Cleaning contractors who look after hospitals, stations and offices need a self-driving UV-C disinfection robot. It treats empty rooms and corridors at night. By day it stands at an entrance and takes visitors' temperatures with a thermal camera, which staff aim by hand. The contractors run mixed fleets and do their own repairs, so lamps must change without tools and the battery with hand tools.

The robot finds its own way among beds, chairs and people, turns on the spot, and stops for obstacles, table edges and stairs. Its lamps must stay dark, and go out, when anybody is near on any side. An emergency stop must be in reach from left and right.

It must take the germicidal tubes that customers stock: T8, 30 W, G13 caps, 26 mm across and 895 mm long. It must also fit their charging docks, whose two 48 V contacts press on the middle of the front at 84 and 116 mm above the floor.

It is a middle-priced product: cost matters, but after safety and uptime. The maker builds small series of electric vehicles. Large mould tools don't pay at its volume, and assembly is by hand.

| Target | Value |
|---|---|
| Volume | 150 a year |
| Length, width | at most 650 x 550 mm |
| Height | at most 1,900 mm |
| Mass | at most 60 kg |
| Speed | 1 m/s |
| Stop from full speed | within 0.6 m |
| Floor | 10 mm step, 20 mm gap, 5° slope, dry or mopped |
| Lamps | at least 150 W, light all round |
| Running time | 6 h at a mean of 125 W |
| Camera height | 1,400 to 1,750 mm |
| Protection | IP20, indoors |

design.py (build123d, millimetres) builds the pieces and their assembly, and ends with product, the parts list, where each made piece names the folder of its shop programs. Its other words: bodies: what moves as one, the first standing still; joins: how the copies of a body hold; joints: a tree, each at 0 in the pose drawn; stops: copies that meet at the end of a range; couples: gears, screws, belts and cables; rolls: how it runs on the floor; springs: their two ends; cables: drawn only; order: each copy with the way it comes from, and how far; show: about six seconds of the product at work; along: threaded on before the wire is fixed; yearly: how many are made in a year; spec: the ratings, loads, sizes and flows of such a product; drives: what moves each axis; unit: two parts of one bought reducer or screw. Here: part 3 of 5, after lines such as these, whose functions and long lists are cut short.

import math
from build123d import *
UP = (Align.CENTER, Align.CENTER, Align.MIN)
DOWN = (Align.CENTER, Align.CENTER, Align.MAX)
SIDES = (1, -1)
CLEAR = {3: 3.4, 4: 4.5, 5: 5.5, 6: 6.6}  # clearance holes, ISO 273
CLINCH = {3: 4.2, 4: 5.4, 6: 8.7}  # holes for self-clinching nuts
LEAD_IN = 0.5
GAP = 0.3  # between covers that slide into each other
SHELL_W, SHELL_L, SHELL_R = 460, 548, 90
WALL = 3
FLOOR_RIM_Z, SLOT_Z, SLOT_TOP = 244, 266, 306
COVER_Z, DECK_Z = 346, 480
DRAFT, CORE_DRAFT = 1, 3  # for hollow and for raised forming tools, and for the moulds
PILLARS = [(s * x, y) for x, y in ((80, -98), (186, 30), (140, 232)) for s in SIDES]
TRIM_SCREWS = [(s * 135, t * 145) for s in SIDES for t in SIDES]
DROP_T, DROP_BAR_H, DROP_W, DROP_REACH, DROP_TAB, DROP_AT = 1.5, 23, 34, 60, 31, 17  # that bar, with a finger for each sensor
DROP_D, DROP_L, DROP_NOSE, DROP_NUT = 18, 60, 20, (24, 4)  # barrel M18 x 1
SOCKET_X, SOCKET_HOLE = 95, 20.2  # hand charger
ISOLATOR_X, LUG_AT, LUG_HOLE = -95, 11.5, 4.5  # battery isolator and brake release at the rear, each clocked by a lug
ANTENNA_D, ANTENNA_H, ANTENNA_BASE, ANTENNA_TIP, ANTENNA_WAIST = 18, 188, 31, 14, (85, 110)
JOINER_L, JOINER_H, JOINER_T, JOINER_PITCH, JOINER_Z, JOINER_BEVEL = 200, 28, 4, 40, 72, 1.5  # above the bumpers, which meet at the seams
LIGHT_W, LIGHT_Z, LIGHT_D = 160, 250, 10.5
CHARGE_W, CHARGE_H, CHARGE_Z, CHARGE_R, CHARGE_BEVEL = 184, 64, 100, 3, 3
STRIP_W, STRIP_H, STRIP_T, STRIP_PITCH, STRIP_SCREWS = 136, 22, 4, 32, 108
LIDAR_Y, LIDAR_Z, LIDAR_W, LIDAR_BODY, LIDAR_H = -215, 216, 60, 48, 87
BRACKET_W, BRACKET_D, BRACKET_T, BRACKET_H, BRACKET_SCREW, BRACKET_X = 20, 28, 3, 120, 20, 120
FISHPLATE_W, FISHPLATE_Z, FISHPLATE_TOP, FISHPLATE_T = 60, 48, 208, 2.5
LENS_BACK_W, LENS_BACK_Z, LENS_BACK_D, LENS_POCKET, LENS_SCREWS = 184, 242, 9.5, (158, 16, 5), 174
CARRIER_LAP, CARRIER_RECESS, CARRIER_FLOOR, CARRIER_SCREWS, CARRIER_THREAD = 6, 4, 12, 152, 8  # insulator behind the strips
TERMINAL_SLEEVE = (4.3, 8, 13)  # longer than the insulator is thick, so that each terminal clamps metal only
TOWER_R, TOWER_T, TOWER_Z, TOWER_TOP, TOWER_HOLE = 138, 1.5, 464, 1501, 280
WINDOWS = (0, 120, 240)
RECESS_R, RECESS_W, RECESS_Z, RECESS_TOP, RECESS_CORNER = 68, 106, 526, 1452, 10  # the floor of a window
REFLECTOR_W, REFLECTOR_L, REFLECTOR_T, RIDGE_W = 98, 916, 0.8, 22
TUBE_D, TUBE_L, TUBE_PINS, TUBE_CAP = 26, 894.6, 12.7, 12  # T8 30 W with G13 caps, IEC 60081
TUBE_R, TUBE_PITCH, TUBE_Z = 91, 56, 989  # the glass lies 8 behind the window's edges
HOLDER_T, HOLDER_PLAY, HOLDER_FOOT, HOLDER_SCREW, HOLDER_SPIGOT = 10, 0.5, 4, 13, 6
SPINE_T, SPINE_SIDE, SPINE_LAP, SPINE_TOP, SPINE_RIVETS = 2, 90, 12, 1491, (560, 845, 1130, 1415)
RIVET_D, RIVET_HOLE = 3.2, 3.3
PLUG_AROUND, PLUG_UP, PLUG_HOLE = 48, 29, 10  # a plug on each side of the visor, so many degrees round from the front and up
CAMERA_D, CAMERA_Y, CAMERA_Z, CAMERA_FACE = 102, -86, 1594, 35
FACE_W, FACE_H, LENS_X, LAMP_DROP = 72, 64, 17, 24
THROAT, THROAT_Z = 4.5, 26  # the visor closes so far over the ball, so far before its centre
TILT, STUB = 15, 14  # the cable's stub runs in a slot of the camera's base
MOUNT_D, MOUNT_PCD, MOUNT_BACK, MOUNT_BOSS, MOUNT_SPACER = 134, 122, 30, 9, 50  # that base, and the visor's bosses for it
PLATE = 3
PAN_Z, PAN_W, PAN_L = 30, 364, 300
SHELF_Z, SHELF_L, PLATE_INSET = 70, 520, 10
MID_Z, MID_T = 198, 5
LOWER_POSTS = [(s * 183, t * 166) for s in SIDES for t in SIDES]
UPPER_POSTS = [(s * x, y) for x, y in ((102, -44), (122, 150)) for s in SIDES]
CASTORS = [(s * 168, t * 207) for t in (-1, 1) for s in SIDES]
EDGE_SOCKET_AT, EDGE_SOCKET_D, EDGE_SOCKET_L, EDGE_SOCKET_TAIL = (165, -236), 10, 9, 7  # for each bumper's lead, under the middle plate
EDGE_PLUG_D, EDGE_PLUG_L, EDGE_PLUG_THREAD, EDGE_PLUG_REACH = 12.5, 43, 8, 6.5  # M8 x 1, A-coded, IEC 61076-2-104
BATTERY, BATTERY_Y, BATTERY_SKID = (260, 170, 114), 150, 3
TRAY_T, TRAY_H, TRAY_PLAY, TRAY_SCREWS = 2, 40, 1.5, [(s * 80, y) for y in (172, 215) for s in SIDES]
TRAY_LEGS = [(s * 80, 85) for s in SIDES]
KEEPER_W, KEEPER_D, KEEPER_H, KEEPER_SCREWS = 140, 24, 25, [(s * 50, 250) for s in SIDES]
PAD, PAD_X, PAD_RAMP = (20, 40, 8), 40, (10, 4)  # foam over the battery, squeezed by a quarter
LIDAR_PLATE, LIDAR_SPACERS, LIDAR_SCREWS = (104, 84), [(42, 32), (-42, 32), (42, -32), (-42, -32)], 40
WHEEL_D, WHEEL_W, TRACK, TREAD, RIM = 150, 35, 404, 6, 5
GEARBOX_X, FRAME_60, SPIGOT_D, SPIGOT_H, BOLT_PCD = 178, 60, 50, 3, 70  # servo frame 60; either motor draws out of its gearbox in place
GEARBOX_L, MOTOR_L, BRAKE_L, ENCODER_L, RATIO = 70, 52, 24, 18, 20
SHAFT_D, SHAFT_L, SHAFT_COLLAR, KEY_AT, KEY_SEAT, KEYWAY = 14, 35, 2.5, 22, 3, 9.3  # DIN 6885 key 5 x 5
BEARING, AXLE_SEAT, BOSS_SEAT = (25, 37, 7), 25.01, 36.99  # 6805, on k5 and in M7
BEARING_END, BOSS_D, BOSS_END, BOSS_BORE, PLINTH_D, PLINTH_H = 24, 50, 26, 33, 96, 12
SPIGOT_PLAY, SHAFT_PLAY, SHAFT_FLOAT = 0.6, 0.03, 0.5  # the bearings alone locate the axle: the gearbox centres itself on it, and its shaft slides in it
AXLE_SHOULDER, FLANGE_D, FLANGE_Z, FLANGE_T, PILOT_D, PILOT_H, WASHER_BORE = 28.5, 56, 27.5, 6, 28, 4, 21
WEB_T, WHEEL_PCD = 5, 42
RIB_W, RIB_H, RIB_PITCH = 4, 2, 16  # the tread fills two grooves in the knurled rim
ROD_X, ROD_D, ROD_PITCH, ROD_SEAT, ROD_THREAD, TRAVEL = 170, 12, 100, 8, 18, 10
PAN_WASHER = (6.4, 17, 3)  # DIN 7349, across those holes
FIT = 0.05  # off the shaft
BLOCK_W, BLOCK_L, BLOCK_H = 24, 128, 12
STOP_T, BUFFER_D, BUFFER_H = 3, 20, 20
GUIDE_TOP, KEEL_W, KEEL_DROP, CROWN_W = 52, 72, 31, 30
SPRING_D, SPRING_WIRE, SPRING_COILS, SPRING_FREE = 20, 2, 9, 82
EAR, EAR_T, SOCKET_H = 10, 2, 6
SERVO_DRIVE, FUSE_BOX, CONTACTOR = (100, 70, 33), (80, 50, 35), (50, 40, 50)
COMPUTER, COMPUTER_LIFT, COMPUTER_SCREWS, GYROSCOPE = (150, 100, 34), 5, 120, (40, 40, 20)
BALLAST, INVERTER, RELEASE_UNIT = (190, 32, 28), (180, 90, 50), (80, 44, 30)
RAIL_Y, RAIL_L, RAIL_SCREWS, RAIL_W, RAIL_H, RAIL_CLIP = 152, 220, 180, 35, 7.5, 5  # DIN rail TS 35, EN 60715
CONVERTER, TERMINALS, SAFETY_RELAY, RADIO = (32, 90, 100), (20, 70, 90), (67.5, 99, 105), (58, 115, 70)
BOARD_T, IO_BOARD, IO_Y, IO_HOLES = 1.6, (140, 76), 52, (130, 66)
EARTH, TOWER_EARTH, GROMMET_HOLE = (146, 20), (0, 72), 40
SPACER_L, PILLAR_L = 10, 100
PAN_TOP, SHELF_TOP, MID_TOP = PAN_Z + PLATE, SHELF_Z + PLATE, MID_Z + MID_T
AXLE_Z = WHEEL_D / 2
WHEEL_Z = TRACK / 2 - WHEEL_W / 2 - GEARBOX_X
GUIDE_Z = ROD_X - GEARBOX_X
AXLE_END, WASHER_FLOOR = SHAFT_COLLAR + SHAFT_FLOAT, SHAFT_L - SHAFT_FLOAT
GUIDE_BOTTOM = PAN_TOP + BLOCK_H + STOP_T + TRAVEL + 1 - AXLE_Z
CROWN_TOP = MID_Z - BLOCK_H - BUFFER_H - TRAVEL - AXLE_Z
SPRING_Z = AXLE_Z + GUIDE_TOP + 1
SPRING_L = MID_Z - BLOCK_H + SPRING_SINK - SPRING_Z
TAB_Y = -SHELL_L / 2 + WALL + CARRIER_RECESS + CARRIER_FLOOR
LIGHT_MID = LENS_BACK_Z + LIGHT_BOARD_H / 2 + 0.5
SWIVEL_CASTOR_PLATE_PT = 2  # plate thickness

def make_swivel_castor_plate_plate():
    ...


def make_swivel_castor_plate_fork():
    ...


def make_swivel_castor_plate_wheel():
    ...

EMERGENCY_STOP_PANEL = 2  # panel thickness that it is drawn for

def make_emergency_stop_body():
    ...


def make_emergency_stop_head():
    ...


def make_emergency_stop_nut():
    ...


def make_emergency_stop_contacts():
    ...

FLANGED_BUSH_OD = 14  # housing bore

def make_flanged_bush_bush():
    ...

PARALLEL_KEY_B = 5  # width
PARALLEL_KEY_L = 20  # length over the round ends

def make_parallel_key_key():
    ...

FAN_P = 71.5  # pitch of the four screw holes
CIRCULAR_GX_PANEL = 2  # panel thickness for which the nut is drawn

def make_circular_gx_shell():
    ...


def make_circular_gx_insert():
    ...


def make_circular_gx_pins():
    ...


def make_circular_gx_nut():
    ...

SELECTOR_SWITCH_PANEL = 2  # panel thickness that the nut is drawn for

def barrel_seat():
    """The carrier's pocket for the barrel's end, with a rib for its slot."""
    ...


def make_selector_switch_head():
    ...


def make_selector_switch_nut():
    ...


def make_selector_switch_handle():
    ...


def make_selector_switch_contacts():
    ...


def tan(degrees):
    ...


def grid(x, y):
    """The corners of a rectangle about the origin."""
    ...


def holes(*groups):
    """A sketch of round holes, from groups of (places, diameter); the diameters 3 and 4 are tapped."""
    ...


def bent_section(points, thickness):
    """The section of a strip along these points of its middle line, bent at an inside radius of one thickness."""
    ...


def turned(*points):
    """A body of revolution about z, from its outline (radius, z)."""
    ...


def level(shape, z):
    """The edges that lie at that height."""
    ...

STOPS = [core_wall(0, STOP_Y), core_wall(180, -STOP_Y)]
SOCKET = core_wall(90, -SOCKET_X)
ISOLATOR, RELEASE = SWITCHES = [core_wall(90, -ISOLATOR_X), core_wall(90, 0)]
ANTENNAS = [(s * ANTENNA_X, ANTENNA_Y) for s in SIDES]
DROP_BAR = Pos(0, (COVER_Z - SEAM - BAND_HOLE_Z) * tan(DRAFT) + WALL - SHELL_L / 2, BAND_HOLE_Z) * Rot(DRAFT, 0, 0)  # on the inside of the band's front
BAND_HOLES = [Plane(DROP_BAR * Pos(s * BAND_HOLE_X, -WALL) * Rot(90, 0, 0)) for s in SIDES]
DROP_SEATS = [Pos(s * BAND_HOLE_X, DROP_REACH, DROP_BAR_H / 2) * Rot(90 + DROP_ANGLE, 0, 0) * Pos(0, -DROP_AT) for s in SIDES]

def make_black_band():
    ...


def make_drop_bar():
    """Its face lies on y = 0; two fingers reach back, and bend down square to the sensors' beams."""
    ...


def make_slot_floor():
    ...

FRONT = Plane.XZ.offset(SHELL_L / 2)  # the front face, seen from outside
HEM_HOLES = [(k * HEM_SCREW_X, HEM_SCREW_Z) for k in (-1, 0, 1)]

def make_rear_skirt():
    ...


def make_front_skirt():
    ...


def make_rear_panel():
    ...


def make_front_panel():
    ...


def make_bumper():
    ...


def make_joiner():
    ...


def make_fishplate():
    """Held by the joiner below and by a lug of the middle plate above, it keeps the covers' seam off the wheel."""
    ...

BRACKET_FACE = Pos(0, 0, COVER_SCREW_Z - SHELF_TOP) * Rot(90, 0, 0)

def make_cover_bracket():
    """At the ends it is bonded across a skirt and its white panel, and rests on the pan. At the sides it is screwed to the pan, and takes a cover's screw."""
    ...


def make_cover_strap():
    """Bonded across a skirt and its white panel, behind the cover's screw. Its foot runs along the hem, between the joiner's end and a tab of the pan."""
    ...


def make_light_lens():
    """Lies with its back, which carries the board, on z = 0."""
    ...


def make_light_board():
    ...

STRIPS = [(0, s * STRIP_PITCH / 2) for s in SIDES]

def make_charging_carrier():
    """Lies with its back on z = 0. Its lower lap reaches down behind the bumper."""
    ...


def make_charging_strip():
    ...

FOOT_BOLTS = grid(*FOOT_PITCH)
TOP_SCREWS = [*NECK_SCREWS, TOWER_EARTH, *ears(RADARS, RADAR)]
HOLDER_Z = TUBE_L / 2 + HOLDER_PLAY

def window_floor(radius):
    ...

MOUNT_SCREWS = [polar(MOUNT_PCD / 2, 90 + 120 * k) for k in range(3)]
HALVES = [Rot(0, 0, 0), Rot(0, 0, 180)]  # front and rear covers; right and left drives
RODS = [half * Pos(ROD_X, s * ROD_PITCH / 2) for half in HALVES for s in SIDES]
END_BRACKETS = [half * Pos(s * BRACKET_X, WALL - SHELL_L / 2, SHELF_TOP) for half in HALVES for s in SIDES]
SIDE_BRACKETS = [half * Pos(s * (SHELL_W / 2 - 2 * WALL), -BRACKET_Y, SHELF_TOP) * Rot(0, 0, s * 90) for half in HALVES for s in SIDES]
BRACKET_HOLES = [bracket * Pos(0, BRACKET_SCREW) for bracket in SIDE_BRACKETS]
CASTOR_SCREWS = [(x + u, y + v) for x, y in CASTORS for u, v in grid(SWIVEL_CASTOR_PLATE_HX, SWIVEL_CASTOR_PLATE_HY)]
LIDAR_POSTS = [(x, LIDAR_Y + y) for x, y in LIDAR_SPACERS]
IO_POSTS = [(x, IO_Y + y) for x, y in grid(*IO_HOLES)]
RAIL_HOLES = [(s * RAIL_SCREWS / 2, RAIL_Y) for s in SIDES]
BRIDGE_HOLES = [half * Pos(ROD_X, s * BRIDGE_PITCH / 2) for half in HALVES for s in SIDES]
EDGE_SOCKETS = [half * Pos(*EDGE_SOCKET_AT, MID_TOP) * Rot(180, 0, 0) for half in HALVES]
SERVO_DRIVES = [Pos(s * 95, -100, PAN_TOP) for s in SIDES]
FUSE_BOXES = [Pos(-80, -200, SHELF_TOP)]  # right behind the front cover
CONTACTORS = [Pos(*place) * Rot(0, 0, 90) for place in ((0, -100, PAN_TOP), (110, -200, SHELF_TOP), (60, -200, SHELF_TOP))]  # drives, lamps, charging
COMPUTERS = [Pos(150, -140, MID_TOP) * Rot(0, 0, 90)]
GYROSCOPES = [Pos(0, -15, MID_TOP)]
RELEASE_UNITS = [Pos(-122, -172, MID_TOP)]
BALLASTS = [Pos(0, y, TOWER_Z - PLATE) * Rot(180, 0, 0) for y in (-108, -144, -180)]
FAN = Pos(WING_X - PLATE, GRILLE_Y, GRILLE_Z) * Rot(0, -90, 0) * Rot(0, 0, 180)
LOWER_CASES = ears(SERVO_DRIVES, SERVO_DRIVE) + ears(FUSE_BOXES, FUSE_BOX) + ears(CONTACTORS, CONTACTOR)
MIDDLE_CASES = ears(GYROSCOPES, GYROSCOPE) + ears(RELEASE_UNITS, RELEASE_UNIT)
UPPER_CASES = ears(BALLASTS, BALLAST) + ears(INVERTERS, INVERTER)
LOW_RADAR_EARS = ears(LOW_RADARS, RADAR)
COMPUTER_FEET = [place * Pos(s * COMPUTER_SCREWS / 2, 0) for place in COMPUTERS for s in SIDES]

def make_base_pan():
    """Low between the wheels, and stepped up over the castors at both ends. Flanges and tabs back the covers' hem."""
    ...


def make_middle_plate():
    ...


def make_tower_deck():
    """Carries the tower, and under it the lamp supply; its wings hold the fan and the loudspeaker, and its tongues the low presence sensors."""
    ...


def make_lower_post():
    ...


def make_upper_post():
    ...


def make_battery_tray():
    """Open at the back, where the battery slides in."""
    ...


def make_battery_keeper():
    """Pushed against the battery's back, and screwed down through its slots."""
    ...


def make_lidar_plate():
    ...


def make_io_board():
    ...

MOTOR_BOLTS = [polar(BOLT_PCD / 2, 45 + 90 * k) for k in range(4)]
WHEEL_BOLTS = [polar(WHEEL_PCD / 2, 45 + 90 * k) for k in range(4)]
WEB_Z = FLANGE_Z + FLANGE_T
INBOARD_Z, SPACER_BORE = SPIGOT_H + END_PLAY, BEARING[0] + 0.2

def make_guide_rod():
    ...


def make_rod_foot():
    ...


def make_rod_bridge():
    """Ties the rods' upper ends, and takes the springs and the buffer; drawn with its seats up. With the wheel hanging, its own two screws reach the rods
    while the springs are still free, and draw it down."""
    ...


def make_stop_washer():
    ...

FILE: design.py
def make_wheel_spring():
    with BuildPart() as spring:
        Cylinder(SPRING_D / 2, SPRING_L, align=UP)
        Hole(SPRING_D / 2 - SPRING_WIRE)
    return spring.part

def carrier_outline():
    """The wheel carrier as seen along the axle; x points down."""
    half = [(KEEL_DROP, KEEL_W / 2), (-GUIDE_BOTTOM, KEEL_W / 2), (-GUIDE_BOTTOM, BLOCK_L / 2), (-GUIDE_TOP, BLOCK_L / 2), (-GUIDE_TOP, CROWN_W / 2), (-CROWN_TOP, CROWN_W / 2)]
    with BuildSketch(mode=Mode.PRIVATE) as outline:
        Polygon(*half, *[(x, -y) for x, y in reversed(half)], align=None)
        fillet(outline.vertices().filter_by(lambda v: abs(v.Y) < BLOCK_L / 2 - 1 and abs(v.Y) > CROWN_W / 2 + 1 and v.X < KEEL_DROP - 1), 5.5)
        fillet(outline.vertices().filter_by(lambda v: abs(abs(v.Y) - CROWN_W / 2) < 0.01 and v.X > -CROWN_TOP + 1), 12)
    return outline.sketch


def gearbox_pocket():
    """The gearbox's flange lies sunk in the carrier; the pocket is open below."""
    with BuildSketch(mode=Mode.PRIVATE) as pocket:
        with Locations((FRAME_60 / 8, 0)):
            RectangleRounded(1.25 * FRAME_60 + 2, FRAME_60 + 2, 6.5)
    return pocket.sketch


def make_wheel_carrier():
    """Slides on the rods, holds the axle's bearings and carries the gearmotor; z runs out along the axle."""
    with BuildPart() as carrier:
        extrude(Pos(0, 0, GUIDE_Z) * carrier_outline(), BLOCK_W / 2, both=True)
        with BuildSketch():  # plinth for the gearbox's screws, inside the wheel's dish
            add(carrier_outline())
            Circle(PLINTH_D / 2, mode=Mode.INTERSECT)
        extrude(amount=PLINTH_H)
        Cylinder(BOSS_D / 2, BOSS_END, align=UP)
        extrude(gearbox_pocket(), GUIDE_Z - BLOCK_W / 2, mode=Mode.SUBTRACT)
        spigot, seat = (SPIGOT_D + SPIGOT_PLAY) / 2, BOSS_SEAT / 2
        add(turned((0, 0), (spigot + LEAD_IN, 0), (spigot, LEAD_IN), (spigot, SPIGOT_H), (seat + LEAD_IN, SPIGOT_H), (seat, SPIGOT_H + LEAD_IN), (seat, BEARING_END),
                   (BOSS_BORE / 2, BEARING_END), (BOSS_BORE / 2, BOSS_END), (0, BOSS_END)), mode=Mode.SUBTRACT)
        with Locations(*MOTOR_BOLTS):
            Hole(CLEAR[5] / 2)
        with Locations(*[Pos(0, s * ROD_PITCH / 2, GUIDE_Z) * Rot(0, 90, 0) for s in SIDES]):
            Hole(FLANGED_BUSH_OD / 2)
    return carrier.part


def make_bearing_spacer():
    """Between the inner rings: a sleeve behind the inboard one backs both while the axle is pressed in."""
    with BuildPart() as spacer:
        Cylinder(AXLE_SHOULDER / 2, BEARING_END - INBOARD_Z - 2 * BEARING[2], align=UP)
        Hole(SPACER_BORE / 2)
    return spacer.part


def make_axle():
    seat, bore, top, c = AXLE_SEAT / 2, (SHAFT_D + SHAFT_PLAY) / 2, WEB_Z + PILOT_H, LEAD_IN
    pilot = (PILOT_D - FIT) / 2
    with BuildPart() as axle:
        add(turned((bore + c, AXLE_END), (seat - c, AXLE_END), (seat, AXLE_END + c), (seat, BEARING_END), (AXLE_SHOULDER / 2, BEARING_END), (AXLE_SHOULDER / 2, FLANGE_Z),
                   (FLANGE_D / 2, FLANGE_Z), (FLANGE_D / 2, WEB_Z), (pilot, WEB_Z), (pilot, top - c), (pilot - c, top), (WASHER_BORE / 2, top), (WASHER_BORE / 2, WASHER_FLOOR),
                   (bore, WASHER_FLOOR), (bore, AXLE_END + c)))
        Box(KEYWAY, PARALLEL_KEY_B, WASHER_FLOOR, align=(Align.MIN, Align.CENTER, Align.MIN), mode=Mode.SUBTRACT)
        with Locations(*WHEEL_BOLTS):
            Hole(5 / 2)  # M5
    return axle.part


def tread_ribs():
    """About the wheel's middle plane."""
    with BuildPart(mode=Mode.PRIVATE) as ribs:
        with BuildSketch(Plane.XZ):
            with Locations((WHEEL_D / 2 - TREAD - RIB_H / 2, 0)), GridLocations(0, RIB_PITCH, 1, 2):
                Rectangle(RIB_H, RIB_W)
        revolve(axis=Axis.Z)
    return ribs.part


def make_wheel_centre():
    """The rim is knurled against the torque, and grooved against the scrub of turns."""
    rim, inside, top = WHEEL_D / 2 - TREAD, WHEEL_D / 2 - TREAD - RIM, WHEEL_Z + WHEEL_W
    with BuildPart() as centre:
        add(turned((inside, WHEEL_Z), (rim, WHEEL_Z), (rim, top), (inside, top), (inside, WEB_Z + WEB_T), (PILOT_D / 2, WEB_Z + WEB_T),
                   (PILOT_D / 2, WEB_Z + LEAD_IN), (PILOT_D / 2 + LEAD_IN, WEB_Z), (inside, WEB_Z)))
        fillet(centre.edges().filter_by(GeomType.CIRCLE).filter_by(lambda e: abs(e.radius - inside) < 0.01 and WHEEL_Z + 1 < e.center().Z < top - 1), 1)
        add(Pos(0, 0, WHEEL_Z + WHEEL_W / 2) * tread_ribs(), mode=Mode.SUBTRACT)
        with Locations(*WHEEL_BOLTS):
            Hole(CLEAR[5] / 2)
    return centre.part


def make_wheel_tread():
    """Polyurethane, moulded on the primed centre; crowned from its middle, where the mould parts."""
    inner, outer, half = WHEEL_D / 2 - TREAD, WHEEL_D / 2, WHEEL_W / 2
    with BuildPart() as tread:
        with BuildSketch(Plane.XZ) as section:
            Polygon((inner, -half), (outer - half * tan(DRAFT), -half), (outer, 0), (outer - half * tan(DRAFT), half), (inner, half), align=None)
            fillet(section.vertices().group_by(Axis.X)[1], 3)
        revolve(axis=Axis.Z)
        add(tread_ribs())
    return tread.part


# ---------------------------------------------------------------- Standard parts

CAP_HEADS = {3: 5.5, 4: 7, 5: 8.5, 6: 10}  # ISO 4762
BUTTON_HEADS = {3: 5.7, 4: 7.6, 5: 9.5, 6: 10.5}  # ISO 7380
HEXAGONS = {3: 5.5, 4: 7}  # across flats, ISO 4032


def screw(size, length, head, key):
    """A screw with a hexagon socket, from the outline of its head."""
    r, tip, top = size / 2, 0.12 * size, max(z for _, z in head)
    with BuildPart() as body:
        add(turned((0, -length), (r - tip, -length), (r, tip - length), *head, (0, top)))
        with BuildSketch(Plane.XY.offset(top)):
            RegularPolygon(key / 2, 6, major_radius=False)
        extrude(amount=-0.45 * size, mode=Mode.SUBTRACT)
    return body.part


def make_cap_screw(size, length):
    r = CAP_HEADS[size] / 2
    return screw(size, length, [(size / 2, 0), (r, 0), (r, 0.9 * size), (0.9 * r, size)], 0.8 * size)


def make_button_screw(size, length):
    r, high = BUTTON_HEADS[size] / 2, 0.55 * size
    return screw(size, length, [(size / 2, 0), (r, 0), (r, 0.15 * high), (0.9 * r, 0.42 * high), (0.68 * r, 0.78 * high), (0.42 * r, high)], 0.62 * size)


def make_countersunk_screw(size, length):
    return screw(size, length, [(size / 2, -0.62 * size), (1.12 * size, 0)], 0.62 * size)


def ring(bore, outside, length):
    with BuildPart() as body:
        Cylinder(outside / 2, length, align=UP)
        Hole(bore / 2)
    return body.part


def make_nut(size, flats, high):
    with BuildPart() as nut:
        with BuildSketch():
            RegularPolygon(flats / 2, 6, major_radius=False)
            Circle(size / 2, mode=Mode.SUBTRACT)
        extrude(amount=high)
    return nut.part


def make_insert():
    return turned((2, 0), (2, -8), (2.5, -8), (2.5, 0))


def make_standoff(size, length):
    with BuildPart() as standoff:
        with BuildSketch():
            RegularPolygon(HEXAGONS[size] / 2, 6, major_radius=False)
        extrude(amount=length)
        Cylinder(size / 2, 2 * size, align=DOWN)
        with Locations((0, 0, length)):
            Hole(size / 2, 2 * size)
    return standoff.part


def make_rivet(grip):
    r = RIVET_D / 2
    return turned((0, 1.3), (1.6, 1.2), (3.35, 0.45), (3.35, 0), (r, 0), (r, -grip), (2.1, -grip - 0.3), (2.3, -grip - 1.3), (1.7, -grip - RIVET_D), (0, -grip - RIVET_D))


def make_plug():
    """Snaps into the dome's wall."""
    r = PLUG_HOLE / 2 - 0.05
    return turned((0, 1.5), (r + 1, 1.3), (r + 1.5, 0.8), (r + 1.5, 0), (r, 0), (r, -WALL - 0.1), (r + 0.35, -WALL - 0.6), (r - 0.5, -9), (r - 1, -9), (r - 1, 0), (0, 0))


def make_clinch_nut(size):
    r, high = {3: (3.15, 1.5), 4: (3.95, 2), 6: (5.5, 4)}[size]
    return turned((size / 2, -0.9), (CLINCH[size] / 2, -0.9), (CLINCH[size] / 2, 0), (r, 0), (r, high), (size / 2, high))


def make_pad():
    with BuildPart() as pad:
        wide, long, thick = PAD
        run, rise = PAD_RAMP
        with BuildSketch(Plane.YZ):
            half = [(long / 2, 0), (long / 2, rise - thick), (long / 2 - run, -thick)]
            Polygon(*half, *[(-y, z) for y, z in reversed(half)], align=None)
        extrude(amount=wide / 2, both=True)
    return pad.part


def make_grommet(hole):
    """For a plate that lies under z = 0."""
    r, lip = hole / 2, min(2, hole / 8)
    with BuildPart() as grommet:
        add(turned((r - lip, lip), (r + lip, lip), (r + lip, 0), (r, 0), (r, -PLATE), (r + lip, -PLATE), (r + lip, -PLATE - lip), (r - lip, -PLATE - lip)))
        fillet(level(grommet, lip) + level(grommet, -PLATE - lip), 0.8)
    return grommet.part


def make_buffer():
    with BuildPart() as buffer:
        Cylinder(BUFFER_D / 2, BUFFER_H, align=DOWN)
        fillet(buffer.edges().group_by(Axis.Z)[0], 2)
        Cylinder(6 / 2, 10, align=UP)
    return buffer.part


def make_rail():
    x, z = RAIL_W / 2, RAIL_H - 0.5
    with BuildPart() as rail:
        extrude(Plane.YZ * bent_section([(-x, z), (4.5 - x, z), (4.5 - x, 0.5), (x - 4.5, 0.5), (x - 4.5, z), (x, z)], 1), RAIL_L / 2, both=True)
        with GridLocations(RAIL_SCREWS, 0, 2, 1):
            Hole(CLEAR[4] / 2)
    return rail.part


# ---------------------------------------------------------------- Bought drive units; z runs out along the axle

MOTOR_FACE = -GEARBOX_L
MOTOR_END = MOTOR_FACE - MOTOR_L
BRAKE_END = MOTOR_END - BRAKE_L
MOTOR_FLANGE, SUN_D, SUN_Z, SLEEVE_D, ROTOR_D, STUB_D = 8, 12, -28, 24, 30, 8
COLLAR_D, COLLAR_Z = 36, -60.5
COLLAR_SCREW = Pos(-4, 11.5, COLLAR_Z) * Rot(0, -90, 0)
MOTOR_SOCKET, ENCODER_SOCKET = MOTOR_END + 14, BRAKE_END - ENCODER_L / 2


def motor_section(z0, z1, socket=None):
    """A length of the servo's body, with its corners cut back to clear the screws."""
    with BuildPart(mode=Mode.PRIVATE) as body:
        with BuildSketch(Plane.XY.offset(z0)):
            RegularPolygon(FRAME_60 / 2, 8, major_radius=False, rotation=22.5)
        extrude(amount=z1 - z0)
        if socket:
            with Locations((-FRAME_60 / 2, 0, socket)):
                Box(2 * SOCKET_H, 16, 14)
    return body.part


def make_gearbox_housing():
    with BuildPart() as housing:
        for z, thick, size in ((-12, 12, 5), (MOTOR_FACE, 18, 4)):  # output flange and motor adapter
            with BuildSketch(Plane.XY.offset(z)):
                RectangleRounded(FRAME_60, FRAME_60, 6)
                with Locations(*MOTOR_BOLTS):
                    Circle(size / 2, mode=Mode.SUBTRACT)
            extrude(amount=thick)
        Cylinder(FRAME_60 / 2 - 0.5, GEARBOX_L, align=DOWN)
        Cylinder((SPIGOT_D - FIT) / 2, SPIGOT_H, align=UP)
        add(turned((0, SPIGOT_H), (BOSS_BORE / 2, SPIGOT_H), (BOSS_BORE / 2, 1), (10.03, 1), (10.03, -21), (23, -21), (23, -47), (SLEEVE_D / 2 + 0.03, -47), (SLEEVE_D / 2 + 0.03, -54),
                   (COLLAR_D / 2 + 1, -54), (COLLAR_D / 2 + 1, MOTOR_FACE + 3.5), (SPIGOT_D / 2, MOTOR_FACE + 3.5), (SPIGOT_D / 2, MOTOR_FACE), (0, MOTOR_FACE)), mode=Mode.SUBTRACT)
        with Locations(COLLAR_SCREW):
            Cylinder(4, FRAME_60, align=UP, mode=Mode.SUBTRACT)  # a way for the key
    return housing.part


def make_gearbox_output():
    r = SHAFT_D / 2
    with BuildPart() as output:
        add(turned((0, SUN_Z + 0.1), (SUN_D / 2 + 0.1, SUN_Z + 0.1), (SUN_D / 2 + 0.1, -41.8), (22, -41.8), (22, -21.1), (10, -21.1), (10, SHAFT_COLLAR), (r, SHAFT_COLLAR), (r, SHAFT_L - LEAD_IN), (r - LEAD_IN, SHAFT_L), (0, SHAFT_L)))
        with BuildSketch(Plane.YZ.offset(r - KEY_SEAT)):
            with Locations((0, KEY_AT)):
                SlotOverall(PARALLEL_KEY_L, PARALLEL_KEY_B, rotation=90)
        extrude(amount=KEY_SEAT, mode=Mode.SUBTRACT)
        with Locations((0, 0, SHAFT_L)):
            Hole(5 / 2, 14)
    return output.part


def make_gearbox_input():
    """The sun's shaft, with a slit collar for the motor's."""
    z, top = MOTOR_FACE + 4, COLLAR_Z + 5.5
    with BuildPart() as sun:
        add(turned((SHAFT_D / 2, z), (COLLAR_D / 2, z), (COLLAR_D / 2, top), (SLEEVE_D / 2, top), (SLEEVE_D / 2, -46.9), (22, -46.9), (22, -42), (SUN_D / 2, -42), (SUN_D / 2, SUN_Z),
                   (0, SUN_Z), (0, z + 22), (SHAFT_D / 2, z + 22)))
        with Locations((0, 0, z)):
            Box(1.5, COLLAR_D, top - z + 1, align=(Align.CENTER, Align.MIN, Align.MIN), mode=Mode.SUBTRACT)
        with Locations(COLLAR_SCREW):
            for size, long, end in ((7.5, 20, UP), (CLEAR[4], 4, DOWN), (4, 20, DOWN)):
                Cylinder(size / 2, long, align=end, mode=Mode.SUBTRACT)
    return sun.part


def make_motor_case():
    with BuildPart() as case:
        add(motor_section(MOTOR_END, MOTOR_FACE, MOTOR_SOCKET))
        with BuildSketch(Plane.XY.offset(MOTOR_FACE)):
            RectangleRounded(FRAME_60, FRAME_60, 6)
            with Locations(*MOTOR_BOLTS):
                Circle(CLEAR[4] / 2, mode=Mode.SUBTRACT)
        extrude(amount=-MOTOR_FLANGE)
        with Locations((0, 0, MOTOR_FACE)):
            Cylinder((SPIGOT_D - FIT) / 2, SPIGOT_H, align=UP)
        add(turned((0, MOTOR_FACE + SPIGOT_H), (SHAFT_D / 2 + 0.03, MOTOR_FACE + SPIGOT_H), (SHAFT_D / 2 + 0.03, MOTOR_FACE - 8), (ROTOR_D / 2 + 0.5, MOTOR_FACE - 8),
                   (ROTOR_D / 2 + 0.5, MOTOR_END + 6), (STUB_D / 2 + 0.03, MOTOR_END + 6), (STUB_D / 2 + 0.03, MOTOR_END), (0, MOTOR_END)), mode=Mode.SUBTRACT)
    return case.part


def make_motor_rotor():
    front, back = MOTOR_FACE - 8.1, MOTOR_END + 6.1
    return turned((0, MOTOR_FACE + 25), (SHAFT_D / 2, MOTOR_FACE + 25), (SHAFT_D / 2, front), (ROTOR_D / 2, front), (ROTOR_D / 2, back), (STUB_D / 2, back), (STUB_D / 2, ENCODER_SOCKET), (0, ENCODER_SOCKET))


def make_motor_brake():
    with BuildPart() as brake:
        add(motor_section(BRAKE_END, MOTOR_END))
        Hole(STUB_D / 2 + 0.1)
    return brake.part


def make_motor_encoder():
    with BuildPart() as encoder:
        add(motor_section(BRAKE_END - ENCODER_L, BRAKE_END, ENCODER_SOCKET))
        with Locations((0, 0, BRAKE_END)):
            Hole(STUB_D / 2 + 0.5, ENCODER_L - 6)
    return encoder.part


# ---------------------------------------------------------------- Bought electrics

# Sockets on each case's top
DRIVE_WAYS = {"supply": (-30, -22), "bus in": (0, -22), "bus out": (30, -22), "motor": (20, 22), "encoder": (-20, 22), "encoder out": (0, 22), "safe torque off": (-40, 0), "brake release": (40, 0)}
FUSE_WAYS = {"battery": (-30, 14), "24 V": (-10, 14), "12 V": (10, 14), "drives": (30, 14), "lamps": (10, -14), "charge": (30, -14)}
CONTACTOR_WAYS = {"in": (17, 0), "coil and mirror": (0, 0), "out": (-17, 11), "second out": (-17, -11)}
BALLAST_WAYS = {"mains": (75, 0), **{k: (8 * k - 12, 0) for k in range(4)}}  # a window's four leads end in one keyed plug
INVERTER_WAYS = {"supply": (-70, 30), "enable": (-70, -30), "earth": (75, -30), **{k: (25 + 20 * k, 30) for k in range(3)}}
RELEASE_WAYS = {"supply": (30, 12), "switch": (10, 12), "right": (-10, 12), "left": (-30, 12)}
RADAR_WAYS = {"in": (12, 0), "out": (-12, 0)}
CONVERTER_WAYS = {"in": (0, -30), "out": (0, 30)}
TERMINAL_WAYS = {name: (0, 12 * k - 24) for k, name in enumerate(("board", "release", "in", "relay", "radio"))}
RELAY_ROWS = {-22: ("left drive", "right drive", "drive contactor", "lamp contactor", "front edge", "left stop", "reset", "rear edge"),
              0: ("left encoder", "right encoder", "left drop", "right drop", "front presence", "low presence"),
              22: ("board", "lidar", "presence", "inverter", "right stop", "supply", "brake release")}
RELAY_WAYS = {name: (x, 10 * k - 35) for x, row in RELAY_ROWS.items() for k, name in enumerate(row)}
RADIO_WAYS = {"network": (-18, -45), "supply": (-18, 45), 0: (18, -20), 1: (-18, -20)}
COMPUTER_WAYS = {"speaker": -62, "camera": -41, "lidar": -20, "radio": -1, "supply": 18, "bus": 62}  # along its inner side
BATTERY_WAYS = {"power": ISOLATOR_X + 10, "bus": 28, "hand charger": SOCKET_X}  # along its back, open upward
LIDAR_WAYS = {"network": 10, "safety": -10}  # along its back
ISOLATOR_WAYS = {"battery": -10, "fuse box": 10}  # under its contacts
SOCKET_Z, BATTERY_SOCKET_Z, BATTERY_SOCKET = 30, 85, (20, 14, 14)
HANDLE_W, HANDLE_OUT, HANDLE_D, HANDLE_Z = 80, 26, 6, 55
ISOLATOR_BODY, ISOLATOR_NECK, ISOLATOR_STUDS = (30, 40, 26), 12, 25


def sockets(size, ways):
    with BuildPart(mode=Mode.PRIVATE) as block:
        with BuildSketch(Plane.XY.offset(size[2])):
            with Locations(*ways.values()):
                Rectangle(10, 8)
        extrude(amount=SOCKET_H)
    return block.part


def make_case(size, ways):
    """A unit in a case with an ear at each end."""
    long, wide, high = size
    with BuildPart() as case:
        with BuildSketch():
            RectangleRounded(long, wide, 3)
        extrude(amount=high)
        with BuildSketch():
            RectangleRounded(long + 2 * EAR, min(wide, 30) - 8, 2)
            with GridLocations(long + EAR, 0, 2, 1):
                Circle(CLEAR[4] / 2, mode=Mode.SUBTRACT)
        extrude(amount=EAR_T)
        add(sockets(size, ways))
    return case.part


def make_computer():
    long, wide, high = COMPUTER
    with BuildPart() as computer:
        with BuildSketch(Plane.XY.offset(COMPUTER_LIFT)):
            RectangleRounded(long, wide, 3)
        extrude(amount=high)
        Box(long, 26, COMPUTER_LIFT, align=UP)
        with GridLocations(COMPUTER_SCREWS, 0, 2, 1):
            Cylinder(4 / 2, 10, align=UP, mode=Mode.SUBTRACT)
        with Locations((0, 0, COMPUTER_LIFT + high)), GridLocations(0, 10, 1, 9):
            Box(long, 5, 16, mode=Mode.SUBTRACT)  # cooling fins
        with Locations(*[(x, wide / 2, SOCKET_Z) for x in COMPUTER_WAYS.values()]):
            Box(12, 2 * SOCKET_H, 10)
    return computer.part


def make_module(size, ways):
    """A unit that clips on the rail."""
    with BuildPart() as module:
        Box(*size, align=UP)
        chamfer(module.edges().filter_by(Axis.X).group_by(Axis.Z)[-1], 3)
        with BuildSketch(Plane.YZ):  # its catches go under the rail's flanges
            half = [(RAIL_W / 2 + 1, 0), (RAIL_W / 2 - 0.6, RAIL_CLIP - 2), (RAIL_W / 2 - 0.6, RAIL_CLIP - 1), (RAIL_W / 2, RAIL_CLIP - 1), (RAIL_W / 2, RAIL_CLIP)]
            Polygon(*half, *[(-y, z) for y, z in reversed(half)], align=None)
        extrude(amount=size[0], both=True, mode=Mode.SUBTRACT)
        add(sockets(size, ways))
    return module.part


def make_battery():
    long, wide, high = BATTERY
    with BuildPart() as battery:
        with BuildSketch(Plane.XY.offset(BATTERY_SKID)):
            RectangleRounded(long, wide, 5)
        extrude(amount=high)
        with GridLocations(long - 36, 0, 2, 1):
            Box(24, wide - 10, BATTERY_SKID, align=UP)
        with Locations(*[(x, wide / 2, BATTERY_SOCKET_Z) for x in BATTERY_WAYS.values()]):
            Box(*BATTERY_SOCKET, align=(Align.CENTER, Align.MIN, Align.MAX))
        with BuildLine(Plane.XY.offset(HANDLE_Z)) as bail:
            FilletPolyline(*[(s * HANDLE_W / 2, wide / 2 + out) for s, out in ((1, 0), (1, HANDLE_OUT), (-1, HANDLE_OUT), (-1, 0))], radius=2 * HANDLE_D)
        with BuildSketch(Plane(bail.line @ 0, z_dir=bail.line % 0)):
            Circle(HANDLE_D / 2)
        sweep(path=bail.line)
    return battery.part


def make_isolator_contacts():
    """Clamped on the barrel; x points down."""
    with BuildPart() as contacts:
        with Locations((0, 0, -ISOLATOR_NECK)):
            Box(*ISOLATOR_BODY, align=DOWN)
        add(barrel_seat(), mode=Mode.SUBTRACT)
        with Locations(*[(ISOLATOR_BODY[0] / 2, y, -ISOLATOR_STUDS) for y in ISOLATOR_WAYS.values()]):
            Box(2 * SOCKET_H, 14, 14)
    return contacts.part


def make_lidar():
    with BuildPart() as lidar:
        with BuildSketch():
            RectangleRounded(LIDAR_W, LIDAR_W, 5)
        extrude(amount=LIDAR_BODY)
        with Locations(*grid(LIDAR_SCREWS, LIDAR_SCREWS)):
            Cylinder(3 / 2, 7, align=UP, mode=Mode.SUBTRACT)
        with Locations(*[(x, LIDAR_W / 2, MID_TOP + SOCKET_Z - LIDAR_Z) for x in LIDAR_WAYS.values()]):
            Box(14, 2 * SOCKET_H, 10)
    return lidar.part


def make_lidar_window():
    r = LIDAR_W / 2
    with BuildPart() as window:
        add(turned((0, LIDAR_BODY), (r - 1, LIDAR_BODY), (r, LIDAR_H - 6), (r, LIDAR_H), (0, LIDAR_H)))
        fillet(level(window, LIDAR_H), 2)
    return window.part


def make_drop_sensor():
    """Looks along z."""
    with BuildPart() as sensor:
        with Locations((0, 0, DROP_NOSE)):
            Cylinder(DROP_D / 2, DROP_L, align=DOWN)
            Cylinder(DROP_D / 2 - 2, LEAD_IN, align=DOWN, mode=Mode.SUBTRACT)  # window
    return sensor.part


def make_edge_socket():
    r, mouth, floor = EDGE_SOCKET_D / 2, EDGE_PLUG_THREAD / 2, EDGE_SOCKET_L - EDGE_PLUG_REACH - LEAD_IN
    return turned((0, -EDGE_SOCKET_TAIL), (r, -EDGE_SOCKET_TAIL), (r, -2), (r + 1.5, -2), (r + 1.5, 0), (r, 0), (r, EDGE_SOCKET_L), (mouth, EDGE_SOCKET_L), (mouth, floor), (0, floor))


def make_edge_plug():
    """Its ring seats on z = 0."""
    r, nose, end = EDGE_PLUG_D / 2, EDGE_PLUG_THREAD / 2, EDGE_PLUG_L - EDGE_PLUG_REACH
    return turned((0, -EDGE_PLUG_REACH), (nose, -EDGE_PLUG_REACH), (nose, 0), (nose + 1, 0), (nose + 1, 4.5), (r, 4.5), (r, end - 10), (r - 2, end), (0, end))


def make_antenna_base():
    with BuildPart() as base:
        add(turned((0, -10), (3.15, -10), (3.15, 0), (6.5, 0), (6.5, 10), (7.5, 11), (7.5, ANTENNA_BASE), (0, ANTENNA_BASE)))
        add(make_nut(6, 14, 6))
    return base.part


def make_antenna():
    with BuildPart() as radome:
        add(turned((0, ANTENNA_BASE), (ANTENNA_D / 2, ANTENNA_BASE), (ANTENNA_D / 2, ANTENNA_WAIST[0]), (ANTENNA_TIP / 2 + 0.5, ANTENNA_WAIST[1]), (ANTENNA_TIP / 2, ANTENNA_H), (0, ANTENNA_H)))
        fillet(level(radome, ANTENNA_H), 6)
    return radome.part


PIN_D, PIN_L = 2.4, 7  # G13, IEC 60061
HOLDER_AXIS = TUBE_R - RECESS_R - REFLECTOR_T


def make_tube():
    with BuildPart() as tube:
        Cylinder(TUBE_D / 2 - 0.4, TUBE_L - TUBE_CAP)
        Hole(TUBE_D / 2 - 1.4)
    return tube.part


def make_tube_caps():
    end, r = TUBE_L / 2, TUBE_D / 2
    with BuildPart() as caps:
        add(turned((0, end), (r - 1, end), (r, end - 1), (r, end - TUBE_CAP), (r - 0.4, end - TUBE_CAP), (r - 0.4, end - TUBE_CAP / 2),
                   (5, end - TUBE_CAP / 2), (3, end - 40), (0, end - 40)))  # with the stem of the filament
        with Locations((0, 0, end)), GridLocations(TUBE_PINS, 0, 2, 1):
            Cylinder(PIN_D / 2, PIN_L, align=UP)
        with Locations((0, 0, end - 41)):
            Box(12, 2, 2)
        mirror(about=Plane.XY)
    return caps.part


def make_holder():
    """Stands on z = 0; the tube lies toward -y. Its pins go down the slot and turn into the contacts."""
    r = TUBE_D / 2
    with BuildPart() as holder:
        with BuildSketch(Plane.XZ):
            Rectangle(TUBE_D, HOLDER_AXIS, align=(Align.CENTER, Align.MIN))
            with Locations((0, HOLDER_AXIS)):
                Circle(r)
        extrude(amount=-HOLDER_T)
        with BuildSketch(Plane.XZ):
            with Locations((0, HOLDER_AXIS)):
                Circle((TUBE_PINS + PIN_D) / 2)
                Rectangle(3, r, align=(Align.CENTER, Align.MIN))
        extrude(amount=-PIN_L, mode=Mode.SUBTRACT)
        Box(16, HOLDER_SCREW + 6, HOLDER_FOOT, align=(Align.CENTER, Align.MAX, Align.MIN))
        with Locations((0, -HOLDER_SCREW)):
            Hole(CLEAR[4] / 2)
        with Locations((0, HOLDER_T / 2 - 1)):
            Cylinder(HOLDER_SPIGOT / 2, 8, align=DOWN)  # takes the lead
    return holder.part


LENSES = [(-LENS_X, 0, 24), (LENS_X, 0, 14), (0, LAMP_DROP, 6)]  # daylight, thermal, and a light sensor


def camera_face():
    with BuildSketch(mode=Mode.PRIVATE) as face:
        Circle(FACE_W / 2)
        Rectangle(FACE_W, FACE_H, mode=Mode.INTERSECT)
    return Pos(0, 0, CAMERA_FACE) * face.sketch


def make_camera():
    """Looks along z."""
    r = CAMERA_D / 2
    with BuildPart() as camera:
        with BuildSketch(Plane.XZ):
            Circle(r)
            with Locations((0, CAMERA_FACE)):
                Rectangle(r, CAMERA_D, align=(Align.MIN, Align.MAX), mode=Mode.INTERSECT)
        revolve(axis=Axis.Z)
        Cylinder(STUB / 2, r + SOCKET_H, align=DOWN)
        extrude(camera_face(), -3, mode=Mode.SUBTRACT)
    return camera.part


def make_camera_base():
    """Its socket reaches past the ball's middle, and its sprung friction ring holds the aim; the ring is left out"""
    r, reach = CAMERA_D / 2, STUB / 2 / math.sin(math.radians(TILT))
    with BuildPart() as base:
        Sphere(r + WALL)
        split(bisect_by=Plane.XY.offset(THROAT_Z / 2), keep=Keep.BOTTOM)
        extrude(Pos(0, 0, -MOUNT_BACK) * (holes(([(0, 0)], MOUNT_D)) - holes((MOUNT_SCREWS, CLEAR[4]))), -WALL)
        Sphere(r + 0.03, mode=Mode.SUBTRACT)
        with BuildSketch(Plane.YZ):
            Polygon((0, reach), *[(s * (reach + 2 * r) * tan(TILT), -2 * r) for s in (-1, 1)], align=None)
        extrude(amount=STUB / 2 + GAP, both=True, mode=Mode.SUBTRACT)
    return base.part


def make_camera_face():
    with BuildPart() as face:
        extrude(camera_face(), -3)
        with Locations(*[(x, y, CAMERA_FACE) for x, y, _ in LENSES[1:2]]):
            Cone(7, 10, 2, align=DOWN, mode=Mode.SUBTRACT)
        for x, y, size in (*LENSES, (0, -LAMP_DROP, 8)):
            with Locations((x, y)):
                Hole(size / 2)
    return face.part


def make_camera_lenses():
    with BuildPart() as lenses:
        for x, y, size in LENSES:
            with Locations((x, y, CAMERA_FACE - 3)):
                add(turned((0, 0), (size / 2, 0), (size / 2, 0.8), (size / 4, 1.6), (0, 1.9)))
    return lenses.part


def make_camera_lamp():
    with BuildPart() as lamp:
        with Locations((0, -LAMP_DROP, CAMERA_FACE)):
            Cylinder(8 / 2, 3, align=DOWN)
    return lamp.part


# ---------------------------------------------------------------- Where the copies stand

FLIP = Rot(180, 0, 0)


def at(places, z=0, turn=Pos()):
    """Places in plan, at one height."""
    return [(Pos(p.position.X, p.position.Y, z) if isinstance(p, Location) else Pos(*p, z)) * turn for p in places]


def on(places, *steps):
    """Each of the steps from each of the places."""
    return [(place.location if isinstance(place, Plane) else place) * step for place in places for step in steps or [Pos()]]


def copies(piece, places):
    return [place * piece for place in places]


TURNS = [Rot(0, 0, turn) for turn in WINDOWS]
CASTOR_PLACES = at(CASTORS, SHELF_Z, Rot(0, 0, 90))
DRIVES = on(HALVES, Pos(GEARBOX_X, 0, AXLE_Z) * Rot(0, 90, 0))
BRIDGES = on(HALVES, Pos(ROD_X, 0, MID_Z) * FLIP * Rot(0, 0, 90))
BUSHES = on(RODS, Pos(0, 0, AXLE_Z + GUIDE_TOP), Pos(0, 0, AXLE_Z + GUIDE_BOTTOM) * FLIP)
BEARINGS = on(DRIVES, Pos(0, 0, BEARING_END - BEARING[2]), Pos(0, 0, INBOARD_Z))
CARRIER = Pos(0, TAB_Y, CHARGE_Z) * Rot(90, 0, 0)
STRIP_PLACES = on([CARRIER], *at(STRIPS, CARRIER_FLOOR))
TRAY = Pos(0, BATTERY_Y, SHELF_TOP)
BATTERY_PLACE = TRAY * Pos(0, 0, TRAY_T)
LIDAR = Pos(0, LIDAR_Y, LIDAR_Z)
IO = Pos(0, IO_Y, MID_TOP + SPACER_L)
RELAY, TERMINAL_BLOCK, SUPPLY_24, SUPPLY_12, RADIO_PLACE = at([(x, RAIL_Y) for x in (-76, -31.5, -5, 28, 75)], MID_TOP + RAIL_H - RAIL_CLIP)
LENS = Pos(0, LIGHT_D + LENS_BACK_D - SHELL_L / 2, LIGHT_MID) * Rot(90, 0, 0)
LIGHT_BOARD = LENS * Pos(0, 0, -BOARD_T)
JOINERS = on(HALVES, Pos(SHELL_W / 2, 0, JOINER_Z) * Rot(0, 90, 0) * Rot(0, 0, 90))
CHARGE_SOCKET = SOCKET.offset(-WALL).location
ANTENNA_PLACES = at(ANTENNAS, DECK_Z)
FLOORS = on(TURNS, window_floor(RECESS_R + REFLECTOR_T).location)
HOLDERS = on(FLOORS, *[Pos(s * TUBE_PITCH / 2, 0) * half * Pos(0, HOLDER_Z) for half in HALVES[::-1] for s in SIDES])
TUBES = on(TURNS, *[Pos(s * TUBE_PITCH / 2, -TUBE_R, TUBE_Z) for s in SIDES])
FAN_CORNERS = on([FAN], *at(grid(FAN_P, FAN_P)))
STRAPS = on(SIDE_BRACKETS, BRACKET_FACE)
STRAP_PLACES = [place * (Pos(0, 0, WALL) * Rot(0, 180, 0) if k % 2 else Pos()) for k, place in enumerate(STRAPS)]  # each foot points to the wheel
HEM_SCREWS = on(HALVES, *on([FRONT], *at(HEM_HOLES)))

DROP_SENSORS = on(on([DROP_BAR], *DROP_SEATS), Pos(0, 0, DROP_T / 2))
HOLDER_FEET = on(HOLDERS, Pos(0, -HOLDER_SCREW))
JOINER_HOLES = on(JOINERS, *[Pos(s * JOINER_PITCH / 2, 0) for s in SIDES])
# Clinch nuts M4, each on the far side of its sheet
PAN_NUTS = on(LOWER_CASES, Pos(0, 0, -PLATE) * FLIP) + at(TRAY_LEGS, PAN_Z, FLIP) + at(TRAY_SCREWS + KEEPER_SCREWS, SHELF_Z, FLIP)
DECK_NUTS = at([*UPPER_CASES, *LOW_RADAR_EARS, EARTH], TOWER_Z)
SPACER_NUTS = at(TRIM_SCREWS, TOWER_Z - PLATE, FLIP)
TOP_NUTS = at(TOP_SCREWS, SPINE_TOP, FLIP)

if __name__ == "__main__":
    case_screw, frame_screw, sheet_nut = make_cap_screw(4, 8), make_button_screw(6, 16), make_clinch_nut(4)
    assembly = Compound(children=[
        make_base_pan(),  # Base pan-1
        *copies(make_clinch_nut(6), at(CASTOR_SCREWS, SHELF_TOP)),  # Castor nut
        *copies(sheet_nut, PAN_NUTS),  # Pan nut
        *copies(make_swivel_castor_plate_plate(), CASTOR_PLACES),  # Castor plate
        *copies(make_swivel_castor_plate_fork(), CASTOR_PLACES),  # Castor fork
        *copies(make_swivel_castor_plate_wheel(), CASTOR_PLACES),  # Castor wheel
        *copies(make_button_screw(6, 10), at(CASTOR_SCREWS, SHELF_Z - SWIVEL_CASTOR_PLATE_PT, FLIP)),  # Castor screw
        *copies(make_lower_post(), at(LOWER_POSTS, SHELF_TOP)),  # Lower post
        *copies(frame_screw, at(LOWER_POSTS, SHELF_Z, FLIP)),  # Pan screw
        *copies(make_button_screw(6, 20), at(RODS, PAN_Z - PAN_WASHER[2], FLIP)),  # Rod screw
        *copies(ring(*PAN_WASHER), at(RODS, PAN_Z, FLIP)),  # Pan washer
        *copies(make_rod_foot(), at(RODS, PAN_TOP)),  # Rod foot
        *copies(make_guide_rod(), at(RODS, PAN_TOP + BLOCK_H - ROD_SEAT)),  # Guide rod
        *copies(make_stop_washer(), at(RODS, PAN_TOP + BLOCK_H)),  # Stop washer
        *copies(make_wheel_spring(), at(RODS, SPRING_Z)),  # Wheel spring
        *copies(make_rod_bridge(), BRIDGES),  # Rod bridge
        *copies(make_button_screw(6, 20), at(RODS, MID_Z)),  # Bridge screw
        *copies(make_buffer(), on(BRIDGES, Pos(0, 0, BLOCK_H) * FLIP)),  # Buffer
        *copies(make_wheel_carrier(), DRIVES),  # Wheel carrier
        *copies(make_flanged_bush_bush(), BUSHES),  # Guide bush
        *copies(ring(28.8, *BEARING[1:]), BEARINGS),  # Bearing outer ring
        *copies(ring(BEARING[0], 28.8, BEARING[2]), BEARINGS),  # Bearing inner ring
        *copies(make_bearing_spacer(), on(DRIVES, Pos(0, 0, INBOARD_Z + BEARING[2]))),  # Bearing spacer
        *copies(make_axle(), DRIVES),  # Axle
        *copies(make_gearbox_housing(), DRIVES),  # Gearbox housing
        *copies(make_gearbox_output(), DRIVES),  # Gearbox output
        *copies(make_gearbox_input(), DRIVES),  # Gearbox input
        *copies(make_cap_screw(4, 12), on(DRIVES, COLLAR_SCREW)),  # Collar screw
        *copies(make_parallel_key_key(), on(DRIVES, Pos(SHAFT_D / 2 - KEY_SEAT, 0, KEY_AT) * Rot(0, 90, 0))),  # Key
        *copies(make_cap_screw(5, 20), on(DRIVES, *at(MOTOR_BOLTS, PLINTH_H))),  # Gearbox screw
        *copies(ring(5.3, 20, 1.2), on(DRIVES, Pos(0, 0, SHAFT_L))),  # End washer
        *copies(make_cap_screw(5, 12), on(DRIVES, Pos(0, 0, SHAFT_L + 1.2))),  # End screw
        *copies(make_motor_case(), DRIVES),  # Motor stator
        *copies(make_motor_rotor(), DRIVES),  # Motor rotor
        *copies(make_motor_brake(), DRIVES),  # Motor brake
        *copies(make_motor_encoder(), DRIVES),  # Motor encoder
        *copies(make_cap_screw(4, 16), on(DRIVES, *at(MOTOR_BOLTS, MOTOR_FACE - MOTOR_FLANGE, FLIP))),  # Motor screw
        *copies(make_wheel_centre(), DRIVES),  # Wheel centre
        *copies(make_wheel_tread(), on(DRIVES, Pos(0, 0, WHEEL_Z + WHEEL_W / 2))),  # Wheel tread
        *copies(make_button_screw(5, 10), on(DRIVES, *at(WHEEL_BOLTS, WEB_Z + WEB_T))),  # Wheel screw
        CARRIER * make_charging_carrier(),  # Charging carrier-1
        *copies(make_charging_strip(), STRIP_PLACES),  # Charging strip
        *copies(make_countersunk_screw(4, 12), on(STRIP_PLACES, *[Pos(s * STRIP_SCREWS / 2, 0, STRIP_T) for s in SIDES])),  # Strip screw
        *copies(make_countersunk_screw(4, 25), on(STRIP_PLACES, Pos(0, 0, STRIP_T))),  # Terminal screw
        *copies(ring(*TERMINAL_SLEEVE), on(STRIP_PLACES, FLIP)),  # Terminal sleeve
        *copies(make_nut(4, HEXAGONS[4], 3.2), on(STRIP_PLACES, FLIP * Pos(0, 0, TERMINAL_SLEEVE[2]))),  # Terminal nut
        *copies(make_cap_screw(3, 10), on([CARRIER], *[Pos(s * CARRIER_SCREWS / 2, 0, -PLATE) * FLIP for s in SIDES])),  # Carrier screw
        *copies(make_case(SERVO_DRIVE, DRIVE_WAYS), SERVO_DRIVES),  # Servo drive
        *copies(make_case(FUSE_BOX, FUSE_WAYS), FUSE_BOXES),  # Fuse box
        *copies(make_case(CONTACTOR, CONTACTOR_WAYS), CONTACTORS),  # Contactor
        *copies(case_screw, on(LOWER_CASES, Pos(0, 0, EAR_T))),  # Lower case screw
        *copies(make_standoff(4, SHELF_TOP - PAN_TOP), at(TRAY_LEGS, PAN_TOP)),  # Tray leg
        TRAY * make_battery_tray(),  # Battery tray-1
        *copies(make_button_screw(4, 8), at(TRAY_SCREWS + TRAY_LEGS, SHELF_TOP + TRAY_T)),  # Tray screw
        BATTERY_PLACE * make_battery(),  # Battery-1
        TRAY * Pos(0, BATTERY[1] / 2) * make_battery_keeper(),  # Battery keeper-1
        *copies(case_screw, at(KEEPER_SCREWS, SHELF_TOP + TRAY_T)),  # Keeper screw
        *copies(make_pad(), at([(s * PAD_X, BATTERY_Y) for s in SIDES], MID_Z)),  # Battery pad
        Pos(0, 0, MID_Z) * make_middle_plate(),  # Middle plate-1
        *copies(frame_screw, at(LOWER_POSTS + BRIDGE_HOLES, MID_TOP)),  # Middle screw
        *copies(make_edge_socket(), EDGE_SOCKETS),  # Edge socket
        *copies(make_nut(EDGE_SOCKET_D, 12, 2.5), on(EDGE_SOCKETS, Pos(0, 0, MID_T))),  # Edge socket nut
        *copies(make_edge_plug(), on(EDGE_SOCKETS, Pos(0, 0, EDGE_SOCKET_L))),  # Edge plug
        *copies(make_upper_post(), at(UPPER_POSTS, MID_TOP)),  # Upper post
        *copies(frame_screw, at(UPPER_POSTS, MID_Z, FLIP) + at(UPPER_POSTS, TOWER_Z)),  # Post screw
        *copies(make_standoff(4, PILLAR_L), at(PILLARS, MID_TOP)),  # Pillar
        *copies(make_standoff(4, SPACER_L), at(LIDAR_POSTS, MID_TOP)),  # Lidar spacer
        LIDAR * Pos(0, 0, -PLATE) * make_lidar_plate(),  # Lidar plate-1
        LIDAR * make_lidar(),  # Lidar-1
        LIDAR * make_lidar_window(),  # Lidar window-1
        *copies(make_cap_screw(3, 8), on([LIDAR], *at(grid(LIDAR_SCREWS, LIDAR_SCREWS), -PLATE, FLIP))),  # Lidar screw
        *copies(make_cap_screw(4, 8), at(LIDAR_POSTS, LIDAR_Z)),  # Lidar plate screw
        *copies(make_computer(), COMPUTERS),  # Computer
        *copies(make_cap_screw(4, 12), at(COMPUTER_FEET, MID_Z, FLIP)),  # Computer screw
        *copies(make_case(GYROSCOPE, {"bus": (0, 0)}), GYROSCOPES),  # Gyroscope
        *copies(make_cap_screw(4, 6), on(MIDDLE_CASES[:2], Pos(0, 0, EAR_T))),  # Gyroscope screw
        *copies(make_case(RELEASE_UNIT, RELEASE_WAYS), RELEASE_UNITS),  # Release battery
        *copies(make_cap_screw(4, 6), on(MIDDLE_CASES[2:], Pos(0, 0, EAR_T))),  # Release battery screw
        *copies(make_standoff(3, SPACER_L), at(IO_POSTS, MID_TOP)),  # Board spacer
        IO * make_io_board(),  # IO board-1
        *copies(make_cap_screw(3, 6), at(IO_POSTS, MID_TOP + SPACER_L + BOARD_T)),  # Board screw
        Pos(0, RAIL_Y, MID_TOP) * make_rail(),  # Rail-1
        *copies(make_cap_screw(4, 5), at(RAIL_HOLES, MID_TOP + 1)),  # Rail screw
        RELAY * make_module(SAFETY_RELAY, RELAY_WAYS),  # Safety relay-1
        TERMINAL_BLOCK * make_module(TERMINALS, TERMINAL_WAYS),  # Terminal block-1
        SUPPLY_24 * make_module(CONVERTER, CONVERTER_WAYS),  # Converter 24 V-1
        SUPPLY_12 * make_module(CONVERTER, CONVERTER_WAYS),  # Converter 12 V-1
        RADIO_PLACE * make_module(RADIO, RADIO_WAYS),  # Radio-1
        make_front_skirt(),  # Front skirt-1
        make_front_panel(),  # Front panel-1
        HALVES[1] * make_rear_skirt(),  # Rear skirt-1
        HALVES[1] * make_rear_panel(),  # Rear panel-1
        *copies(make_bumper(), HALVES),  # Bumper
        *copies(make_cover_bracket(), END_BRACKETS + SIDE_BRACKETS),  # Cover bracket
        *copies(sheet_nut, on(BRACKET_HOLES, Pos(0, 0, BRACKET_T))),  # Bracket nut
        *copies(case_screw, on(BRACKET_HOLES, Pos(0, 0, -PLATE) * FLIP)),  # Bracket screw
        *copies(make_cover_strap(), STRAP_PLACES),  # Cover strap
        *copies(make_button_screw(5, 12), on(STRAPS, Pos(0, 0, 2 * WALL))),  # Cover screw
        *copies(make_button_screw(3, 10), HEM_SCREWS),  # Hem screw
        *copies(make_fishplate(), on(JOINERS, Pos(0, 0, -WALL - FISHPLATE_T))),  # Fishplate
        *copies(make_joiner(), JOINERS),  # Joiner
        *copies(make_button_screw(4, 10), on(JOINER_HOLES, Pos(0, 0, JOINER_T))),  # Joiner screw
        make_slot_floor(),  # Slot floor-1
        LENS * make_light_lens(),  # Light lens-1
        LIGHT_BOARD * make_light_board(),  # Light board-1
        *copies(make_cap_screw(3, 8), on([LIGHT_BOARD], *[Pos(s * LENS_SCREWS / 2, 0) * FLIP for s in SIDES])),  # Light screw
        *copies(make_emergency_stop_body(), on(STOPS)),  # Stop button body
        *copies(make_emergency_stop_head(), on(STOPS)),  # Stop button head
        *copies(make_emergency_stop_nut(), on(STOPS, Pos(0, 0, EMERGENCY_STOP_PANEL - WALL))),  # Stop button nut
        *copies(make_emergency_stop_contacts(), on(STOPS)),  # Stop button contacts
        CHARGE_SOCKET * make_circular_gx_shell(),  # Charge socket-1
        CHARGE_SOCKET * make_circular_gx_insert(),  # Charge socket insert-1
        CHARGE_SOCKET * make_circular_gx_pins(),  # Charge socket pins-1
        CHARGE_SOCKET * Pos(0, 0, WALL - CIRCULAR_GX_PANEL) * make_circular_gx_nut(),  # Charge socket nut-1
        ISOLATOR.location * make_selector_switch_head(),  # Isolator-1
        ISOLATOR.location * make_selector_switch_handle(),  # Isolator key-1
        ISOLATOR.offset(SELECTOR_SWITCH_PANEL - WALL).location * make_selector_switch_nut(),  # Isolator nut-1
        ISOLATOR.location * make_isolator_contacts(),  # Isolator contacts-1
        RELEASE.location * make_selector_switch_head(),  # Release switch-1
        RELEASE.location * make_selector_switch_handle(),  # Release switch handle-1
        RELEASE.offset(SELECTOR_SWITCH_PANEL - WALL).location * make_selector_switch_nut(),  # Release switch nut-1
        RELEASE.location * make_selector_switch_contacts(),  # Release switch contacts-1
        make_black_band(),  # Black band-1
        *copies(make_button_screw(4, 12), at(PILLARS, SLOT_TOP + WALL)),  # Band screw
        DROP_BAR * make_drop_bar(),  # Drop bar-1
        *copies(make_clinch_nut(3), on(BAND_HOLES, Pos(0, 0, -WALL - DROP_T) * FLIP)),  # Drop bar nut
        *copies(make_button_screw(3, 8), on(BAND_HOLES)),  # Drop bar screw
        *copies(make_drop_sensor(), DROP_SENSORS),  # Drop sensor
        *copies(make_nut(DROP_D, *DROP_NUT), on(DROP_SENSORS, Pos(), Pos(0, 0, -DROP_T) * FLIP)),  # Drop sensor nut
        make_tower_deck(),  # Tower deck-1
        Pos(0, 0, TOWER_Z) * make_grommet(GROMMET_HOLE),  # Grommet-1
        *copies(make_clinch_nut(6), at(FOOT_BOLTS, TOWER_Z - PLATE, FLIP)),  # Foot nut
        *copies(sheet_nut, DECK_NUTS),  # Deck nut
        *copies(sheet_nut, SPACER_NUTS),  # Spacer nut
        *copies(make_case(BALLAST, BALLAST_WAYS), BALLASTS),  # Ballast
